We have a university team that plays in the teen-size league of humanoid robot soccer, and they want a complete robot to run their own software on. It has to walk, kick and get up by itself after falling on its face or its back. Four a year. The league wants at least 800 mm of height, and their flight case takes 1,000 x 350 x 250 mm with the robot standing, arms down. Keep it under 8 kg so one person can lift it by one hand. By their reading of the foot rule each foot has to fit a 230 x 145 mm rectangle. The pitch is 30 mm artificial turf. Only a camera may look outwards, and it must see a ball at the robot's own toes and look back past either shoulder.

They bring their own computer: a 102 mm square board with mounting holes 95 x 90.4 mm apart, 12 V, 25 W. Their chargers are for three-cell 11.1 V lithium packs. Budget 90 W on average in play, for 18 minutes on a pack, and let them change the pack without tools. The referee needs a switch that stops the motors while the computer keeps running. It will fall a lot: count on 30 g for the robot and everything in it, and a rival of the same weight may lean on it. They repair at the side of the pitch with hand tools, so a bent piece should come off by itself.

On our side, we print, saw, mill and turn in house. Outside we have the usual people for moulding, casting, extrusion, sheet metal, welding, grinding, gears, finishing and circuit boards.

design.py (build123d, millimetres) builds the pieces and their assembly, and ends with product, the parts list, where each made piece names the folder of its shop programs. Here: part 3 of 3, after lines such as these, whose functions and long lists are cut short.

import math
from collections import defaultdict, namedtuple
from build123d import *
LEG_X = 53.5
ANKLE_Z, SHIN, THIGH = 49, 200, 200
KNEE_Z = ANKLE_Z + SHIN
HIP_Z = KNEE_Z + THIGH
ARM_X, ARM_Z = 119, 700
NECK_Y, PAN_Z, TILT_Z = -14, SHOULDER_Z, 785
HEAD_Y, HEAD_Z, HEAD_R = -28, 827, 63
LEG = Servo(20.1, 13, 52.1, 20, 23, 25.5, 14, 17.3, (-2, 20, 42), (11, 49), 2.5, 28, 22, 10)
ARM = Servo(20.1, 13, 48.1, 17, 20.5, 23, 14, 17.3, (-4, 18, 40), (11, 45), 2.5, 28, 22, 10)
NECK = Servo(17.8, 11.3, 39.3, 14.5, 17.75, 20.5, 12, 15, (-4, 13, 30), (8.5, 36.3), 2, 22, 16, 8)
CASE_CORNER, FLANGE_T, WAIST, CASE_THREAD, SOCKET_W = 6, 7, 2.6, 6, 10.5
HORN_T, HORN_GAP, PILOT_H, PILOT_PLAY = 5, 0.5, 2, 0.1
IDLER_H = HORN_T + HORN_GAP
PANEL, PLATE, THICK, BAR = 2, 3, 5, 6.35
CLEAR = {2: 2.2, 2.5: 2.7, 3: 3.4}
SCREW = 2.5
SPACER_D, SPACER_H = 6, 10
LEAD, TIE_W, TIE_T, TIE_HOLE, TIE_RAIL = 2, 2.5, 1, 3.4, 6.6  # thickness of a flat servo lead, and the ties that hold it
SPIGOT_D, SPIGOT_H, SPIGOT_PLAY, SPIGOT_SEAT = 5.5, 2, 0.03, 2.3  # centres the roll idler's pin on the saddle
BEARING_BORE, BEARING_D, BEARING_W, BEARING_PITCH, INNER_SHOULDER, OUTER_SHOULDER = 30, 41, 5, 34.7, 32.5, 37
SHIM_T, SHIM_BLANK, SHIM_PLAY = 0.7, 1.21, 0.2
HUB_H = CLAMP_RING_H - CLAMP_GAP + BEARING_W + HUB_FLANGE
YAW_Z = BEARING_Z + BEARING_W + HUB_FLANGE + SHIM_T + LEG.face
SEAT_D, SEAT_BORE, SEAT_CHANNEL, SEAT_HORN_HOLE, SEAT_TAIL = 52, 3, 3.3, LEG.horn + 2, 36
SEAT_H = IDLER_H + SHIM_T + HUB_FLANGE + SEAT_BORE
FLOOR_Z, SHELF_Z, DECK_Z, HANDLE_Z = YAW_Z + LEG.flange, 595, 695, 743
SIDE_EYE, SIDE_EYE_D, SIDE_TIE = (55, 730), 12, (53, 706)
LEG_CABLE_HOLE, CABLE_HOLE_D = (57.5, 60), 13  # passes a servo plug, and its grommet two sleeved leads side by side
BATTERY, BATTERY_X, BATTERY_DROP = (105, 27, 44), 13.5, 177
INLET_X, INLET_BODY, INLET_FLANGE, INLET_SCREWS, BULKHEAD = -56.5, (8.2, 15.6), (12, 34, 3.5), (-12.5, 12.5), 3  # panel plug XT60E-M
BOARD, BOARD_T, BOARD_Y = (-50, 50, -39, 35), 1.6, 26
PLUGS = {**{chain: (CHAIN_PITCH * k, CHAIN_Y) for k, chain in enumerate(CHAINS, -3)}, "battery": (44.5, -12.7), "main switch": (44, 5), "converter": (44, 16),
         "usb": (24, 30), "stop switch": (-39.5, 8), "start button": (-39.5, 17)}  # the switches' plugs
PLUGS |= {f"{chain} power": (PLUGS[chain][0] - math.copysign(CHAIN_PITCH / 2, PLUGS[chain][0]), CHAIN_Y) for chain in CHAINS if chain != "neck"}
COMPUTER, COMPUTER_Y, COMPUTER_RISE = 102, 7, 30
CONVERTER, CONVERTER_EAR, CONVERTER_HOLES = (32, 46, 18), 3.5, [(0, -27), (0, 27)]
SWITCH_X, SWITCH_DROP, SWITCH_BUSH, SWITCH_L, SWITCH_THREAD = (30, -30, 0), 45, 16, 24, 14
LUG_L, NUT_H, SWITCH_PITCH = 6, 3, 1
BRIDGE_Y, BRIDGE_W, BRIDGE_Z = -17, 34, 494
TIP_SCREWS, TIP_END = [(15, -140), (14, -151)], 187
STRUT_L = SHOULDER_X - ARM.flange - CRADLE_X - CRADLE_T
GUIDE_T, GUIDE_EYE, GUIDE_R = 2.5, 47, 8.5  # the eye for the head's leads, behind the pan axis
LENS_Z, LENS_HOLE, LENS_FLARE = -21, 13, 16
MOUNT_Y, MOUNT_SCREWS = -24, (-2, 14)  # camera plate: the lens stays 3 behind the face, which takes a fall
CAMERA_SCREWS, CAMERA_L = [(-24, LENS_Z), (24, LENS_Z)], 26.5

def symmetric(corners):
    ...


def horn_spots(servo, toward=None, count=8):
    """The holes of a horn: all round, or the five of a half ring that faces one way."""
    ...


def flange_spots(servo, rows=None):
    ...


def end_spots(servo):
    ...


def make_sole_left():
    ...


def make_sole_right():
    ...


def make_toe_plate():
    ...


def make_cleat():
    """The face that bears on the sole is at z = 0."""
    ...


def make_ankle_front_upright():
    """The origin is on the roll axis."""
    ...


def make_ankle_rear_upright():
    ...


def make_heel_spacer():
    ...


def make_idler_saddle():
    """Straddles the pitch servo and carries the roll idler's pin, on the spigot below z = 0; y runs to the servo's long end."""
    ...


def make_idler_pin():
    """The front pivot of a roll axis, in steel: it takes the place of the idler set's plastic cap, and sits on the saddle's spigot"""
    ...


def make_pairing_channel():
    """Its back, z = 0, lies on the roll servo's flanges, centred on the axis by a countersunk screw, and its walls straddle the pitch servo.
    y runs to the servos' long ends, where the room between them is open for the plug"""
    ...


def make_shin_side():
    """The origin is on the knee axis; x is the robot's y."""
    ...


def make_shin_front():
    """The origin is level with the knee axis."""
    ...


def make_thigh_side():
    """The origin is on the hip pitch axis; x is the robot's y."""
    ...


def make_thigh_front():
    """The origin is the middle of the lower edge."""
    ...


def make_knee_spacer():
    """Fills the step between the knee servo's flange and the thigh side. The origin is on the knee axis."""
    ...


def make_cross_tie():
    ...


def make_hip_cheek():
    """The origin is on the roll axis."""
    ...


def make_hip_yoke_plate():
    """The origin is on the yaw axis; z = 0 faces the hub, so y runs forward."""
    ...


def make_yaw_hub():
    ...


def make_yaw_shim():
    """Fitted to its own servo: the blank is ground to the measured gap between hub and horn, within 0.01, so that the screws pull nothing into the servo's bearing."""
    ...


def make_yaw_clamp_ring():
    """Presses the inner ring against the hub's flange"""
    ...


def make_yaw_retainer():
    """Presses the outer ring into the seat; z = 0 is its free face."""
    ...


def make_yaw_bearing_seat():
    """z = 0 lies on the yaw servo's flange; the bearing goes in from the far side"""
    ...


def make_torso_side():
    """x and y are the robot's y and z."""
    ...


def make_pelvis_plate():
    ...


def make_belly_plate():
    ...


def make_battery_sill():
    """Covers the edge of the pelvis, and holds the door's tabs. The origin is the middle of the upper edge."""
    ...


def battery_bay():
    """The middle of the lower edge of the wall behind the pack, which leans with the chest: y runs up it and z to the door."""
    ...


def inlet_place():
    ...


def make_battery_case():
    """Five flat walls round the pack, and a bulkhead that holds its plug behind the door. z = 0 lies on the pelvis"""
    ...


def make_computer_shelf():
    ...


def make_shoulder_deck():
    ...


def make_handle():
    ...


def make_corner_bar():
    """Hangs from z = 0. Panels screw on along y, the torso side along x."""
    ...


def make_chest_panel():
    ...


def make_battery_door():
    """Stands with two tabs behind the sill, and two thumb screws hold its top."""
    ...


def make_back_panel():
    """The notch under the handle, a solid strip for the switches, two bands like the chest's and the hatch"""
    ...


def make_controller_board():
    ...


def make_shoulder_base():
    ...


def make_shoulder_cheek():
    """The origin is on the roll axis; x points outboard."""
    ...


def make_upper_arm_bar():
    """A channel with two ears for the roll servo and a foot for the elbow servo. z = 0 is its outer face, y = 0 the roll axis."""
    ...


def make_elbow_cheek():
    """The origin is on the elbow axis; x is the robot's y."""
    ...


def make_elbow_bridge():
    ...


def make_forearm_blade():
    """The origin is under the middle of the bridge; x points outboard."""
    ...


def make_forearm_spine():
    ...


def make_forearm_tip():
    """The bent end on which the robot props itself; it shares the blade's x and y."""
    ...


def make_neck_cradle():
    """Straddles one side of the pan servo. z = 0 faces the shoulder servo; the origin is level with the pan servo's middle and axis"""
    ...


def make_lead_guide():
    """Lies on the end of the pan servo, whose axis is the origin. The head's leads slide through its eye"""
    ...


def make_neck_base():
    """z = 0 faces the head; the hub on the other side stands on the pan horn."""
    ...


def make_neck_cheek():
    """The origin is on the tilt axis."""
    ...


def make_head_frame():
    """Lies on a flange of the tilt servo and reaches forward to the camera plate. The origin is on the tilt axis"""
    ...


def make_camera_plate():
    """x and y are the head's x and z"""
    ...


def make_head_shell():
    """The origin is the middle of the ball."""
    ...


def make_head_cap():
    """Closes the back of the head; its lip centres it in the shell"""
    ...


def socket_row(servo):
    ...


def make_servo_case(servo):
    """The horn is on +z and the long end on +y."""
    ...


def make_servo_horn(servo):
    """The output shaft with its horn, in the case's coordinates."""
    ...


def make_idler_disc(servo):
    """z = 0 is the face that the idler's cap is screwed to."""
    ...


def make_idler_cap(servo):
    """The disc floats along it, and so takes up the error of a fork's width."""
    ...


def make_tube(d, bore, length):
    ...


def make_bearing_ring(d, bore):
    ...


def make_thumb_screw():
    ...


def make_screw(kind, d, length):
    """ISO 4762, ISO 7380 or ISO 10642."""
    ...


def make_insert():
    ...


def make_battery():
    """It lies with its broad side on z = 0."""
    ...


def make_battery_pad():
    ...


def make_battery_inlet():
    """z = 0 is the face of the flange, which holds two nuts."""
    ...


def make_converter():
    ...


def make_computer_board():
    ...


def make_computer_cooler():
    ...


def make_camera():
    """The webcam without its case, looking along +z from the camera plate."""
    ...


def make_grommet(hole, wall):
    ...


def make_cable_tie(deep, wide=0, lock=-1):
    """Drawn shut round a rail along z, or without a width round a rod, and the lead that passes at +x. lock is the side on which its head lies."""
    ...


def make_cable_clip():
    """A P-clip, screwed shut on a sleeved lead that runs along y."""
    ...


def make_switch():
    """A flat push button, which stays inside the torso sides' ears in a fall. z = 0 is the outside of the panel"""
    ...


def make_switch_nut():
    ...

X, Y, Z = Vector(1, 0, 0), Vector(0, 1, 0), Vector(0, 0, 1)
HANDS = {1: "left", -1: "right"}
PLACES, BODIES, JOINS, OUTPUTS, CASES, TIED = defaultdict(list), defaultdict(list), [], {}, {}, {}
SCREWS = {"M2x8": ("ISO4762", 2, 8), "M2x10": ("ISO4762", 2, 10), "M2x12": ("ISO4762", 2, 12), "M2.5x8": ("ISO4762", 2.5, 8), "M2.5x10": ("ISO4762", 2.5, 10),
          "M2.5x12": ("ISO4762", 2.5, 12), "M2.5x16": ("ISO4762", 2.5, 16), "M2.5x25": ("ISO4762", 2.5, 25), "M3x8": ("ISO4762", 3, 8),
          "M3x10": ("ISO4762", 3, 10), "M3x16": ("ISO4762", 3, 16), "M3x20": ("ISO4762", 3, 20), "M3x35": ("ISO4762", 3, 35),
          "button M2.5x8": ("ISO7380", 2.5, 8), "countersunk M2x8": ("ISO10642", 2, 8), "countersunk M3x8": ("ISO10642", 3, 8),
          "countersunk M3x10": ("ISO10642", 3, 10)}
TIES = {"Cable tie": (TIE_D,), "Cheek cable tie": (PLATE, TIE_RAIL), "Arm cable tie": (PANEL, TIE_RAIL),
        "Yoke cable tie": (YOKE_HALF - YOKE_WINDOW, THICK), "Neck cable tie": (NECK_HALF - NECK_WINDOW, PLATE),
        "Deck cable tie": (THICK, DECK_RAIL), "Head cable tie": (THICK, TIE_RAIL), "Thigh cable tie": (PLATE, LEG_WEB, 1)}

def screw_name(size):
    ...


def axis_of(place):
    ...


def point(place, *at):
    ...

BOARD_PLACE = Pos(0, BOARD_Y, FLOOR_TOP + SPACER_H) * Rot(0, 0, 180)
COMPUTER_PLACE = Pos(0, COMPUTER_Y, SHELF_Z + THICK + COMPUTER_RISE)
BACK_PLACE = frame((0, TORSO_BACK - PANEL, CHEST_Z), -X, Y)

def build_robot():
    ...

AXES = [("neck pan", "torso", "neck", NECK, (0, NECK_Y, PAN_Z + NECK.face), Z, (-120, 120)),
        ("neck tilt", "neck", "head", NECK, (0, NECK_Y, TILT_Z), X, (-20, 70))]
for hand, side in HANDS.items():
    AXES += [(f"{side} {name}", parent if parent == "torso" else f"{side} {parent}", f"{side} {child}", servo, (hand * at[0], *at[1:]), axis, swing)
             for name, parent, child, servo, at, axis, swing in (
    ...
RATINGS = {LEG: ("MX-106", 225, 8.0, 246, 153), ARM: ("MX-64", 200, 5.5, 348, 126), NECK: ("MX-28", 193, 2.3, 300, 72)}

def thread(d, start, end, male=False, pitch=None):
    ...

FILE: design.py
def servo_pieces(name, servo, finish):
    kind, ratio, _, _, grams = RATINGS[servo]
    bought = f"Dynamixel {kind} bus servo 12 V, {ratio}:1, with absolute encoder"
    horn_grams, back = round(grams / 15), IDLER_H - servo.face
    holes = [thread(servo.screw, (x, y, z * servo.flange), (x, y, z * (servo.flange - CASE_THREAD))) for x, y in flange_spots(servo) + end_spots(servo) for z in (-1, 1)]
    return {f"{name} case": {"bought": bought, "finish": finish, "grams": grams - horn_grams,
                             "threads": holes + [thread(servo.screw + 0.5, (0, 0, back), (0, 0, back + CASE_THREAD))]},
            f"{name} horn": {"bought": bought, "finish": "dark grey paint", "material": "aluminium 7075-T6", "grams": horn_grams,
                             "threads": [thread(servo.screw, (*spot, servo.face), (*spot, servo.face - HORN_T)) for spot in horn_spots(servo)]}}


def idler_pieces(name, servo, bought, grams):
    return {f"{name} cap": {"bought": bought, "finish": "black plastic", "grams": 2},
            f"{name} disc": {"bought": bought, "finish": "dark grey paint", "material": "aluminium 7075-T6", "grams": grams,
                             "threads": [thread(servo.screw, (*spot, IDLER_H), (*spot, HORN_GAP)) for spot in horn_spots(servo)]}}


def leg_pose(side, hip, knee, roll=0, yaw=0, toes=0):
    return {f"{side} hip pitch": hip, f"{side} knee": knee, f"{side} ankle pitch": knee - hip + toes, f"{side} hip roll": roll,
            f"{side} ankle roll": roll, f"{side} hip yaw": yaw}


def arm_pose(side, pitch, roll, elbow):
    return {f"{side} shoulder pitch": pitch, f"{side} shoulder roll": roll, f"{side} elbow": elbow}


def head_pose(pan, tilt):
    return {"neck pan": pan, "neck tilt": tilt}


def cable(d, start, end, *runs, finish="black rubber"):
    """A cable that leaves its first point toward start and meets its last heading toward end; a run is a body and its points."""
    points = [(body, Vector(at)) for body, *spots in runs for at in spots]
    chords = [b - a for (_, a), (_, b) in zip(points, points[1:])]
    turns = [u / u.dot(u) + v / v.dot(v) for u, v in zip(chords, chords[1:])]
    return {"d": d, "finish": finish, "through": [[body, [round(v, 1) for v in at], [round(v, 2) for v in way.normalized()]]
                                                  for (body, at), way in zip(points, [start, *turns, end])]}


def socket(joint, toward):
    """The mouth of the bus socket on that side of a servo."""
    servo = next(axis[3] for axis in AXES if axis[0] == joint)
    side = math.copysign(1, Plane(CASES[joint]).x_dir.dot(toward))
    return point(CASES[joint], side * (servo.half + 0.3), socket_row(servo), (FLANGE_T - servo.flange) / 2)


def plug(name, dy=0, rise=6):
    return point(BOARD_PLACE, PLUGS[name][0], PLUGS[name][1] + dy, BOARD_T + rise)


def port(side, y):
    return point(COMPUTER_PLACE, side * COMPUTER / 2, y, -7.5)


def tied(name, way=1):
    return TIED[name][::way]


def bypass(joint, body, servo):
    """The cores of a chain that pass round a servo's long end, from the edge of the plug in one of its sockets to that of the plug in the other."""
    x, z = servo.half + 0.3, (FLANGE_T - servo.flange) / 2 - 2
    half = [(x, socket_row(servo) + SOCKET_W / 2, z), (x, servo.long - 9, z), (x - 3.2, servo.long - 1.2, z), (x - 11, servo.long + 1.8, z)]
    long = Plane(CASES[joint]).y_dir
    return cable(LEAD, long, -long, (body, *[point(CASES[joint], *at) for at in symmetric(half)]))


def data_tail(chain):
    """The data cores, which leave a chain at its power plug."""
    power, data = plug(f"{chain} power", 4, 10), plug(chain, -4)
    return cable(1, Z, -Z, ("torso", power, (power + data) / 2 + Z * 6.5, data))

def limb_cables(hand):
    side, out = HANDS[hand], X * hand
    leg = lambda z, *spots: [(hand * (LEG_X + u), y, z + h) for u, y, h in spots]
    own = lambda *spots: [(hand * x, y, z) for x, y, z in spots]
    yoke, hip, thigh, shin, ankle, shoulder, arm = (f"{side} {link}" for link in ("hip yoke", "hip block", "thigh", "shin", "ankle block", "shoulder", "upper arm"))
    at = lambda joint, toward: socket(f"{side} {joint}", toward)
    held = lambda name, way=1: tied(f"{side} {name}", way)
    source = lambda chain: plug(f"{side} {chain} power", 0, 10)
    grommet = lambda dy: own(*[(LEG_CABLE_HOLE[0], LEG_CABLE_HOLE[1] + dy, FLOOR_Z + h) for h in (22, -4)])
    cases = {"hip yaw": "torso", "hip roll": hip, "hip pitch": hip, "knee": thigh, "ankle roll": ankle, "ankle pitch": ankle}
    return [
        cable(LEAD, Z, out, ("torso", source("hip"), *own((26, 58, 583), (48, 61.5, 584)), *grommet(1.5), *leg(FLOOR_Z, (-10, 61.5, -17), (-29, 49, -16), (-29, 35, -14)),
                             at("hip yaw", -out))),
        cable(LEAD, -Z, -Y, ("torso", at("hip yaw", out), *leg(YAW_Z, (23, 41, -8), (22, 50, -15)), *held("yaw hip", -1), *leg(YAW_Z, (2, 57, -16), (-5, 72, 3), (-2, 86, 4))),
              (yoke, *leg(HIP_Z, (2, 95, 64), (2, 91, 43)), *held("hip cheek"), *leg(HIP_Z, (2, 92, 8))),
              (hip, *leg(HIP_Z, (13, 97, 2), (23, 91, -1), (25, 77, -9)), *held("hip block"), *leg(HIP_Z, (24, 74, -26), (21, 59, -33)), at("hip roll", out))),
        cable(LEAD, -Z, Z, (hip, at("hip roll", -out), *leg(HIP_Z, (-23, 47, -43), (-19, 29, -56), (-7, -1, -55), (-6, -16, -52)), at("hip pitch", -Y))),
        cable(LEAD, Z, -Z, ("torso", source("knee"), *own((37, 57, 577), (50, 58.5, 576)), *grommet(-1.5), *leg(YAW_Z, (3, 56, -3), (-2, 56, -16)), *held("yaw knee"),
                            *leg(YAW_Z, (-22, 57, -18), (-34, 71, -20))),
              (yoke, *leg(HIP_Z, (-32, 77, 39), (-23, 67, 31)), *held("hip yoke"), *leg(HIP_Z, (-22, 21, 33))), (hip, *leg(HIP_Z, (-35, -10, 26), (-43, -29, 4))),
              (thigh, *leg(HIP_Z, (-32, -7, -18)), *held("upper web"), *leg(HIP_Z, (-31, 5, -64)), *held("lower web"),
               *leg(HIP_Z, (-28, 25, -117), (-16, 8, -131), (-17, -4, -133)), at("knee", -Y))),
        cable(LEAD, Z, -Z, (thigh, at("knee", Y), *leg(KNEE_Z, (-7, 27, 42), (-15, 34, 41), (-20, 33, 35)), *held("knee", -1), *leg(KNEE_Z, (-17, 24, 1))),
              (shin, *leg(KNEE_Z, (-14, 2, -39), (-19, -4, -63), (-16, 10, -95)), *held("shin"), *leg(KNEE_Z, (15, 15, -93), (21, 27, -71), (10, 55, -71))),
              (ankle, *leg(ANKLE_Z, (-2, 57, 87), (-2, 42, 75)), *held("ankle block"), *leg(ANKLE_Z, (0, 30, 52)), at("ankle pitch", Y))),
        cable(LEAD, Z, -Z, (ankle, at("ankle pitch", -Y), *leg(ANKLE_Z, (-4, -20, 46), (4, -9, 57), (19, 27, 56), (23, 47, 42)), at("ankle roll", out))),
        cable(LEAD, Z, Z, ("torso", source("arm"), *own((14, 52, 585), (42, 48, 589), (58, 39, 594), (66, 30, 640), (56, 16, 688)), at("shoulder pitch", -Z))),
        cable(LEAD, Y, Z, ("torso", at("shoulder pitch", Z), *own((54, 26, 744), (57, 36, 741), (68, 52, 734), (79, 55, 729), (82, 54, 725), (81, 53, 714)),
                           *held("wall"), *own((81, 54, 684), (84, 51, 659))),
              (shoulder, *own((87, 32, 656), (84, 23, 685), (80, 24, 698), (83, 17, 711)), *tied(shoulder), *own((96, 12, 705))),
              (arm, *own((128, 34, 698), (146, 23, 662), (141, 4, 649)), *held("shoulder roll", -1), *own((113, -3, 646), (101, -10, 651)), at("shoulder roll", -out))),
        cable(LEAD, -Z, -Z, (arm, at("shoulder roll", out), *own((139.6, -10.2, 650), (139.8, -10.2, 625)), *tied(arm), *own((137, -11, 588), (126, -13, 576), (115, -15, 566)), at("elbow", Z))),
        *[bypass(f"{side} {joint}", body, LEG) for joint, body in cases.items()],
        *[bypass(f"{side} {joint}", body, ARM) for joint, body in (("shoulder pitch", "torso"), ("shoulder roll", arm), ("elbow", arm))],
        *[data_tail(f"{side} {chain}") for chain in ("knee", "hip", "arm")]]


def neck_run(hand):
    """From the tie under the deck to the tie in the head. The slack for the pan hangs under the guide's eye and that for the tilt lies in the ball.
    Between them the lead runs close behind the neck, 7 clear of the head's sweep."""
    side, own = HANDS[hand], lambda *spots: [(hand * x, y, z) for x, y, z in spots]
    eye = own(*[(1.5, NECK_Y + GUIDE_EYE, PAN_Z + NECK.flange + rise) for rise in (-30, 0)])
    return [("torso", *tied(f"{side} deck"), *own((23, 10, 689), (19, 1, 676), (8, 11, 666), (3, 25, 675)), *eye, *own((2, 30, 746), (7, 19, 752))),
            ("neck", *own((14, 8, 751), (16, 5, 752)), *tied(f"{side} neck"), *own((20, 3, 780))),
            ("head", *own((16, 16, 796), (11, 27, 823), (8, 12, 841), (9, -16, 834)), *tied(f"{side} head"))]


def body_cables():
    lug = lambda x: point(BACK_PLACE, x, -SWITCH_DROP - 1, PANEL - SWITCH_L - LUG_L / 2)
    camera, bay, inlet = Vector(0, HEAD_Y + MOUNT_Y - PLATE - 6, HEAD_Z + LENS_Z + 3), battery_bay(), inlet_place()
    converter = lambda y: (-CONVERTER[0] / 2, y, SHELF_Z + THICK + 8)
    poles = ((3.6, "red rubber"), (-3.6, "black rubber"))
    return [
        *[cable(3.5, -X, -axis_of(bay), ("torso", point(bay, BATTERY_X - BATTERY[0] / 2, BATTERY[2] / 2 + dy, 21), point(bay, INLET_X + 4, BATTERY[2] / 2 + dy, 17), point(inlet, 0, dy, 2)),
                finish=finish) for dy, finish in poles],
        *[cable(3.5, -axis_of(bay), -Z, ("torso", point(inlet, 0, dy, -17), (-57.5, 22 - dy, 581.5), plug("battery", dy, 25.5) + (-8, -7.5, 0), plug("battery", dy, 11)), finish=finish)
          for dy, finish in poles],
        cable(2.5, Z, X, ("torso", plug("converter", 0, 10), (-47, 10, 581), (-57, 4, 592), (-58, 6, 604), (-46, 10, 611), converter(10))),
        cable(2.5, -X, X, ("torso", converter(-10), (-52, -13, 603), (-62, -7, 612), (-59, -3, 620), port(-1, -9))),
        cable(3.5, Z, -X, ("torso", plug("usb"), (-14, -1, 579), (40, -2, 583), (60, -2, 596), (65, -2, 610), (60, -2, 619), port(1, -9))),
        *[cable(d, -Z, -Z, ("torso", lug(x), lug(x) + (0, 4, -13), (-x, 59, 654), (-x, 62, 625), (-x, 50, 602), (-x, 43, 589), plug(name) + (0, 5, 18), plug(name)))
          for d, x, name in zip((3, LEAD, LEAD), SWITCH_X, ("main switch", "stop switch", "start button"))],
        cable(LEAD, Z, -X, ("torso", plug("neck"), (8, 49, 597), (12, 62, 625), (14, 60, 653), (18, 36, 663), (31, 18, 678), (32, 14, 708), (27, 9, 718), socket("neck pan", X))),
        cable(LEAD, -X, -Z, ("torso", socket("neck pan", -X), (-31, 17, 717), (-36, 30, 711), (-34, 38, 703), (-25, 36, 694)), *neck_run(-1),
              ("head", (-11, -41, 837), (-5, -44, 825), (-3, -36, 816), socket("neck tilt", -Y))),
        cable(3, X, -Y - Z, ("torso", port(1, 9), (64, 16, 627), (67, 25, 647), (50, 39, 674), (35, 42, 688), (24, 35, 693)), *neck_run(1),
              ("head", (9, -42, 839), (3, -51, 830), (2, -55, 820), camera))]


def copies(piece, shape):
    return [place * shape for place in PLACES[piece]]


def screws(size):
    return copies(screw_name(size), make_screw(*SCREWS[size]))


if __name__ == "__main__":
    robot = build_robot()
    assembly = Compound(children=[
        *copies("Sole left", make_sole_left()),  # Sole left
        *copies("Sole right", make_sole_right()),  # Sole right
        *copies("Toe plate", make_toe_plate()),  # Toe plate
        *copies("Cleat", make_cleat()),  # Cleat
        *copies("Ankle front upright", make_ankle_front_upright()),  # Ankle front upright
        *copies("Ankle rear upright", make_ankle_rear_upright()),  # Ankle rear upright
        *copies("Heel spacer", make_heel_spacer()),  # Heel spacer
        *copies("Idler saddle", make_idler_saddle()),  # Idler saddle
        *copies("Idler pin", make_idler_pin()),  # Idler pin
        *copies("Pairing channel", make_pairing_channel()),  # Pairing channel
        *copies("Shin side", make_shin_side()),  # Shin side
        *copies("Shin front", make_shin_front()),  # Shin front
        *copies("Thigh side", make_thigh_side()),  # Thigh side
        *copies("Thigh front", make_thigh_front()),  # Thigh front
        *copies("Knee spacer", make_knee_spacer()),  # Knee spacer
        *copies("Cross tie", make_cross_tie()),  # Cross tie
        *copies("Hip cheek", make_hip_cheek()),  # Hip cheek
        *copies("Hip yoke plate", make_hip_yoke_plate()),  # Hip yoke plate
        *copies("Yaw hub", make_yaw_hub()),  # Yaw hub
        *copies("Yaw shim", make_yaw_shim()),  # Yaw shim
        *copies("Yaw clamp ring", make_yaw_clamp_ring()),  # Yaw clamp ring
        *copies("Yaw retainer", make_yaw_retainer()),  # Yaw retainer
        *copies("Yaw bearing seat", make_yaw_bearing_seat()),  # Yaw bearing seat
        *copies("Pelvis plate", make_pelvis_plate()),  # Pelvis plate
        *copies("Belly plate", make_belly_plate()),  # Belly plate
        *copies("Battery sill", make_battery_sill()),  # Battery sill
        *copies("Battery case", make_battery_case()),  # Battery case
        *copies("Computer shelf", make_computer_shelf()),  # Computer shelf
        *copies("Shoulder deck", make_shoulder_deck()),  # Shoulder deck
        *copies("Handle", make_handle()),  # Handle
        *copies("Torso side", make_torso_side()),  # Torso side
        *copies("Corner bar", make_corner_bar()),  # Corner bar
        *copies("Chest panel", make_chest_panel()),  # Chest panel
        *copies("Battery door", make_battery_door()),  # Battery door
        *copies("Back panel", make_back_panel()),  # Back panel
        *copies("Controller board", make_controller_board()),  # Controller board
        *copies("Shoulder base", make_shoulder_base()),  # Shoulder base
        *copies("Shoulder cheek", make_shoulder_cheek()),  # Shoulder cheek
        *copies("Upper arm bar", make_upper_arm_bar()),  # Upper arm bar
        *copies("Elbow cheek", make_elbow_cheek()),  # Elbow cheek
        *copies("Elbow bridge", make_elbow_bridge()),  # Elbow bridge
        *copies("Forearm blade", make_forearm_blade()),  # Forearm blade
        *copies("Forearm spine", make_forearm_spine()),  # Forearm spine
        *copies("Forearm tip", make_forearm_tip()),  # Forearm tip
        *copies("Neck cradle", make_neck_cradle()),  # Neck cradle
        *copies("Lead guide", make_lead_guide()),  # Lead guide
        *copies("Neck base", make_neck_base()),  # Neck base
        *copies("Neck cheek", make_neck_cheek()),  # Neck cheek
        *copies("Head frame", make_head_frame()),  # Head frame
        *copies("Camera plate", make_camera_plate()),  # Camera plate
        *copies("Head shell", make_head_shell()),  # Head shell
        *copies("Head cap", make_head_cap()),  # Head cap
        *copies("Battery", make_battery()),  # Battery
        *copies("Battery pad", make_battery_pad()),  # Battery pad
        *copies("Battery inlet", make_battery_inlet()),  # Battery inlet
        *copies("Converter", make_converter()),  # Converter
        *copies("Computer board", make_computer_board()),  # Computer board
        *copies("Computer cooler", make_computer_cooler()),  # Computer cooler
        *copies("Camera", make_camera()),  # Camera
        *copies("Insert", make_insert()),  # Insert
        *copies("Switch nut", make_switch_nut()),  # Switch nut
        *copies("Leg servo case", make_servo_case(LEG)),  # Leg servo case
        *copies("Leg servo horn", make_servo_horn(LEG)),  # Leg servo horn
        *copies("Grey leg servo case", make_servo_case(LEG)),  # Grey leg servo case
        *copies("Grey leg servo horn", make_servo_horn(LEG)),  # Grey leg servo horn
        *copies("Arm servo case", make_servo_case(ARM)),  # Arm servo case
        *copies("Arm servo horn", make_servo_horn(ARM)),  # Arm servo horn
        *copies("Grey arm servo case", make_servo_case(ARM)),  # Grey arm servo case
        *copies("Grey arm servo horn", make_servo_horn(ARM)),  # Grey arm servo horn
        *copies("Pan servo case", make_servo_case(NECK)),  # Pan servo case
        *copies("Pan servo horn", make_servo_horn(NECK)),  # Pan servo horn
        *copies("Tilt servo case", make_servo_case(NECK)),  # Tilt servo case
        *copies("Tilt servo horn", make_servo_horn(NECK)),  # Tilt servo horn
        *copies("Idler cap", make_idler_cap(LEG)),  # Idler cap
        *copies("Idler disc", make_idler_disc(LEG)),  # Idler disc
        *copies("Roll idler disc", make_idler_disc(LEG)),  # Roll idler disc
        *copies("Neck idler cap", make_idler_cap(NECK)),  # Neck idler cap
        *copies("Neck idler disc", make_idler_disc(NECK)),  # Neck idler disc
        *copies("Yaw bearing outer ring", make_bearing_ring(BEARING_D, BEARING_PITCH + 0.1)),  # Yaw bearing outer ring
        *copies("Yaw bearing inner ring", make_bearing_ring(BEARING_PITCH, BEARING_BORE)),  # Yaw bearing inner ring
        *copies("Spacer", make_tube(SPACER_D, 3.2, SPACER_H)),  # Spacer
        *copies("Computer spacer", make_tube(SPACER_D, 3.2, COMPUTER_RISE)),  # Computer spacer
        *copies("Shoulder strut", make_tube(5, CLEAR[SCREW], STRUT_L)),  # Shoulder strut
        *copies("Pelvis grommet", make_grommet(CABLE_HOLE_D, THICK)),  # Pelvis grommet
        *copies("Shoulder grommet", make_grommet(SIDE_EYE_D, PLATE)),  # Shoulder grommet
        *copies("Neck grommet", make_grommet(SIDE_EYE_D, GUIDE_T)),  # Neck grommet
        *copies("Cable clip", make_cable_clip()),  # Cable clip
        *copies("Cable tie", make_cable_tie(*TIES["Cable tie"])),  # Cable tie
        *copies("Cheek cable tie", make_cable_tie(*TIES["Cheek cable tie"])),  # Cheek cable tie
        *copies("Arm cable tie", make_cable_tie(*TIES["Arm cable tie"])),  # Arm cable tie
        *copies("Yoke cable tie", make_cable_tie(*TIES["Yoke cable tie"])),  # Yoke cable tie
        *copies("Neck cable tie", make_cable_tie(*TIES["Neck cable tie"])),  # Neck cable tie
        *copies("Deck cable tie", make_cable_tie(*TIES["Deck cable tie"])),  # Deck cable tie
        *copies("Head cable tie", make_cable_tie(*TIES["Head cable tie"])),  # Head cable tie
        *copies("Thigh cable tie", make_cable_tie(*TIES["Thigh cable tie"])),  # Thigh cable tie
        *copies("Thumb screw", make_thumb_screw()),  # Thumb screw
        *copies("Main switch", make_switch()),  # Main switch
        *copies("Servo stop switch", make_switch()),  # Servo stop switch
        *copies("Start button", make_switch()),  # Start button
        *screws("M2x8"),  # Screw M2x8, thread lock
        *screws("M2x10"),  # Screw M2x10, thread lock
        *screws("M2x12"),  # Screw M2x12, thread lock
        *screws("M2.5x8"),  # Screw M2.5x8, thread lock
        *screws("M2.5x10"),  # Screw M2.5x10, thread lock
        *screws("M2.5x12"),  # Screw M2.5x12, thread lock
        *screws("M2.5x16"),  # Screw M2.5x16, thread lock
        *screws("M2.5x25"),  # Screw M2.5x25, thread lock
        *screws("M3x8"),  # Screw M3x8, thread lock
        *screws("M3x10"),  # Screw M3x10, thread lock
        *screws("M3x16"),  # Screw M3x16, thread lock
        *screws("M3x20"),  # Screw M3x20, thread lock
        *screws("M3x35"),  # Screw M3x35, thread lock
        *screws("button M2.5x8"),  # Screw button M2.5x8, thread lock
        *screws("countersunk M2x8"),  # Screw countersunk M2x8, thread lock
        *screws("countersunk M3x8"),  # Screw countersunk M3x8, thread lock
        *screws("countersunk M3x10"),  # Screw countersunk M3x10, thread lock
    ])

    ALLOY, GREY = "aluminium 7075-T6", "#9b9eae anodised aluminium"
    FINISH = {**dict.fromkeys(("Neck base", "Neck cheek"), "#d8d23c anodised aluminium"),
              **dict.fromkeys(("Yaw bearing seat", "Yaw retainer", "Idler saddle", "Pairing channel"), "#3a3a3c anodised aluminium")}
    bought = {
        # The grey and the red servos are the same units as the black ones of their size.
        **servo_pieces("Leg servo", LEG, "#1f1f1f plastic"), **servo_pieces("Grey leg servo", LEG, "#666864 plastic"),
        **servo_pieces("Arm servo", ARM, "#1f1f1f plastic"), **servo_pieces("Grey arm servo", ARM, "#666864 plastic"),
        **servo_pieces("Pan servo", NECK, "#a01010 plastic"), **servo_pieces("Tilt servo", NECK, "#1f1f1f plastic"),
        **idler_pieces("Idler", LEG, "idler bearing set HN05-I101", 8), **idler_pieces("Neck idler", NECK, "idler bearing set HN07-I101", 5),
        "Roll idler disc": idler_pieces("Roll idler", LEG, "idler disc with its ball bearing, of set HN05-I101", 8)["Roll idler disc"],
        **{screw_name(size): {"bought": f"{kind} M{d}x{length}", "finish": "zinc steel"} for size, (kind, d, length) in SCREWS.items()},
        **{f"Yaw bearing {ring} ring": {"bought": "crossed roller bearing RAU3005, 30 x 41 x 5", "material": "bearing steel 100Cr6", "finish": "steel", "grams": grams}
           for ring, grams in (("outer", 13), ("inner", 8))},
        "Spacer": {"bought": "spacer 6 x 3.2 x 10", "material": "aluminium 6061-T6", "finish": "aluminium"},
        "Computer spacer": {"bought": "spacer 6 x 3.2 x 30", "material": "aluminium 6061-T6", "finish": "aluminium"},
        "Shoulder strut": {"bought": "spacer 5 x 2.7 x 18", "material": "aluminium 6061-T6", "finish": "aluminium"},
        # The grommets are slit and go round the leads once the plugs have passed
        "Pelvis grommet": {"bought": "cable grommet 13 x 5", "material": "rubber", "finish": "black rubber"},
        "Shoulder grommet": {"bought": "cable grommet 12 x 3", "material": "rubber", "finish": "black rubber"},
        "Neck grommet": {"bought": "cable grommet 12 x 2.5", "material": "rubber", "finish": "black rubber"},
        "Cable clip": {"bought": "P-clip 4, 6.4 wide, hole 2.7", "material": "PA6", "finish": "black plastic"},
        **{piece: {"bought": "cable tie 2.5 x 100", "material": "PA6", "finish": "black plastic", "flexible": True} for piece in TIES},
        "Thumb screw": {"bought": "knurled thumb screw M3x8, head 8", "material": "stainless steel 303", "finish": "steel", "threads": [thread(3, (0, 0, 0), (0, 0, -8), True)]},
        "Insert": {"bought": "INSERT M3x5"},
        "Battery": {"bought": "lithium polymer battery 3S 11.1 V 3.2 Ah 80 A, with protection circuit, thermistor and XT60 lead", "finish": "#77797c plastic", "grams": 260},
        "Battery pad": {"bought": "self-adhesive foam pad 96 x 34 x 3", "material": "foam", "finish": "#77797c rubber", "grams": 1},
        "Battery inlet": {"bought": "panel plug XT60E-M 60 A, with 12 AWG leads", "finish": "#d9a520 plastic", "grams": 6,
                          "threads": [thread(SCREW, (0, y, 0), (0, y, -INLET_FLANGE[2])) for y in INLET_SCREWS]},
        "Converter": {"bought": "buck-boost converter module, 8 to 16 V in, 12 V 4 A out, potted", "finish": "black plastic", "grams": 45},
        "Computer board": {"bought": "NUC computer module 12 V 25 W with WLAN and blower", "finish": "#1f5a38 plastic", "grams": 150},
        "Computer cooler": {"bought": "NUC computer module 12 V 25 W with WLAN and blower", "finish": "black plastic", "grams": 90},
        "Camera": {"bought": "USB webcam module 5 V, 78 degree view", "finish": "black plastic", "grams": 25,
                   "threads": [thread(2, (x, 0, 0), (x, 0, CASE_THREAD)) for x, _ in CAMERA_SCREWS]},
        **{piece: {"bought": name, "finish": finish, "grams": 9, "threads": [thread(SWITCH_BUSH, (0, 0, 0), (0, 0, -SWITCH_THREAD), True, SWITCH_PITCH)]} for piece, name, finish in (
            ("Main switch", "latching push button switch 16 mm, 28 V 5 A", "chrome"), ("Servo stop switch", "latching push button switch 16 mm, 28 V 5 A, red", "red plastic"),
            ("Start button", "push button switch 16 mm, 28 V 1 A", "green plastic"))},
        "Switch nut": {"bought": "panel nut M16x1", "material": "brass C360", "finish": "chrome", "threads": [thread(SWITCH_BUSH, (0, 0, 0), (0, 0, NUT_H), pitch=SWITCH_PITCH)]}}
    made = {piece: {"folder": piece.lower().replace(" ", "_"), "material": ALLOY, "finish": FINISH.get(piece, GREY)} for piece in PLACES if piece not in bought}
    for piece in ("Head shell", "Head cap"):
        made[piece].update(material="PA12", finish="#262626 paint")
    made["Battery case"].update(material="PA12", finish="#9b9eae plastic")
    made["Yaw shim"].update(material="stainless steel 430", finish="steel")
    made["Idler pin"].update(material="stainless steel 303", finish="steel")
    made["Controller board"].update(material="FR4", finish="green")

    product = {
        "name": "teen-size soccer humanoid robot",
        "yearly": 4,
        # The spare yaw servo that goes with each robot, with its seat, bearing, retainer, hub and ground shim, comes on top of these pieces.
        "pieces": {**made, **bought},
        "bodies": {"torso": BODIES["torso"], **BODIES},
        "joins": JOINS,
        "joints": [{"name": name, "type": "hinge", "on": on, "moves": moves, "at": at, "axis": axis, "range": swing} for name, on, moves, _, at, axis, swing in AXES],
        # A servo bears a fifth of its stall torque for good. Knees and hip rolls pass that in each step, and cool between matches.
        "drives": [{"joint": name, "by": OUTPUTS[name], "rated": round(RATINGS[servo][2] / 5, 2), "peak": RATINGS[servo][2], "speed": RATINGS[servo][3]}
                   for name, _, _, servo, *_ in AXES],
        # There are no hands; the forearm tips only prop the robot.
        "tools": [{"on": f"Forearm tip-{copy}", "at": (hand * ARM_X, BRIDGE_Y, BRIDGE_Z - TIP_END), "payload_kg": 0} for copy, hand in enumerate(HANDS, 1)],
        "balances": True,
        "tolerances": {"Yaw hub": {"general": "ISO 2768-fH", "features": [{"at": [BEARING_BORE / 2, 0, HUB_H / 2], "size": "h6", "ra": 0.8}]},
                       "Yaw bearing seat": {"general": "ISO 2768-fH", "features": [{"at": [BEARING_D / 2, 0, SEAT_H - SEAT_BORE / 2], "size": "H7", "ra": 0.8}]},
                       "Yaw shim": {"datums": [[0, LEG.pilot - 2, 0]], "features": [{"at": [0, LEG.pilot - 2, SHIM_T], "place": 0.01}]},
                       "Idler pin": {"features": [{"at": [SPIGOT_D / 2, 0, SPIGOT_H / 2], "size": "H9"}]},
                       "Idler saddle": {"features": [{"at": [(SPIGOT_D - SPIGOT_PLAY) / 2, 0, -SPIGOT_H / 2], "size": "h9"}]}},
        # Rails. Battery: 9.9 to 12.6 V, 80 A, by 12 AWG leads and the XT60 plug behind the door to the controller board, where it parts into two fused rails.
        # System: through a 5 A fuse and the main switch to the board's 5 V, 1 A and 3.3 V, 0.3 A regulators, and to the converter (3 A at most).
        # Computer: 12 V, 2.1 A of the converter's 4 A, from any supply over 8 V. A burst of 60 A through 35 mOhm leaves it 8.4 V of a pack at its alarm.
        # Servo: through a 30 A fuse, a shunt, and two soft-started MOSFETs that conduct only while the board enables them and the servo stop switch is closed.
        #   It takes 16 A in hard walking. The board reads the shunt, and lowers the servos' torque limits after a second over 30 A, and at once at 60 A.
        # Each servo has its own driver and encoder, and takes power and data from a chain of flat leads, each chain behind its own fuse:
        #   hip chains (RS-485): yaw, roll, pitch; knee chains (RS-485): knee, ankle pitch, ankle roll; 14.4 A with all three stalled, 15 A fuse;
        #   arm chains (TTL): shoulder pitch, shoulder roll, elbow, 11.7 A, 12 A fuse; neck chain (TTL): pan, tilt, 2.6 A, 3 A fuse.
        #   Leg and arm chains start at an XT30 plug (15 A, 30 A in bursts) and have 16 AWG power cores in PTFE, which pass round each servo and are tapped to both its sockets.
        #   So no servo's plug carries another's current, and each 3 A contact takes half of a stalled leg servo's 4.8 A.
        # The camera (5 V, 0.5 A) and the controller board are on the computer's USB; gyroscope and accelerometer are on the board's SPI.
        # The start button goes to an input of the board, which also sounds the alarm when the pack, less its sag, is down to 10.5 V.
        # There are no brakes: the robot folds when the servos are stopped. The computer drives its own blower.
        # Every loop that flexes lies between two ties or clips, so that no plug is pulled, and is at least 15 % longer than its joint's whole range draws it.
        # The leads wear braided sleeves, which ties and clips grip. They are flat ribbons or pairs that end in keyed plugs, angled at the computer
        "cables": limb_cables(1) + limb_cables(-1) + body_cables(),
        "order": robot.steps,
        "show": [
            {"move": {**head_pose(60, 20), **arm_pose("left", -10, 10, 70), **arm_pose("right", -10, 10, 70)}, "seconds": 0.7},
            {"move": {**head_pose(-60, 30), **leg_pose("left", 45, 80, 8, 15), **arm_pose("left", -30, 15, 80), **arm_pose("right", 30, 15, 90)}, "seconds": 0.9},
            {"move": {**head_pose(-10, 55), **leg_pose("left", 0, 0), **arm_pose("left", 0, 15, 70), **arm_pose("right", 0, 15, 70)}, "seconds": 0.7},
            {"move": {**leg_pose("right", 35, 75, 8, 12)}, "seconds": 0.6},
            {"move": {**leg_pose("right", 0, 85, 8, 12, -40), **arm_pose("left", -35, 30, 50), **arm_pose("right", 35, 30, 80)}, "seconds": 0.5},
            {"move": {**leg_pose("right", 50, 70, 5)}, "seconds": 0.4},
            {"move": {**head_pose(0, 15), **leg_pose("right", 65, 15, 5, 0, 40), **arm_pose("left", 50, 30, 90), **arm_pose("right", -40, 30, 40)}, "seconds": 0.4},
            {"move": {**leg_pose("right", 35, 65)}, "seconds": 0.5},
            {"move": {**head_pose(0, -15), **leg_pose("right", 0, 0), **arm_pose("left", 140, 25, 20), **arm_pose("right", 140, 25, 20)}, "seconds": 0.9},
            {"move": {**head_pose(0, 0), **arm_pose("left", 0, 0, 0), **arm_pose("right", 0, 0, 0)}, "seconds": 0.9}],
        # The mean power and the run time are estimates.
        "spec": {"size": [None, None, 890], "grams": 6800, "volts": 11.1, "watts": 90, "run_hours": 0.3}}
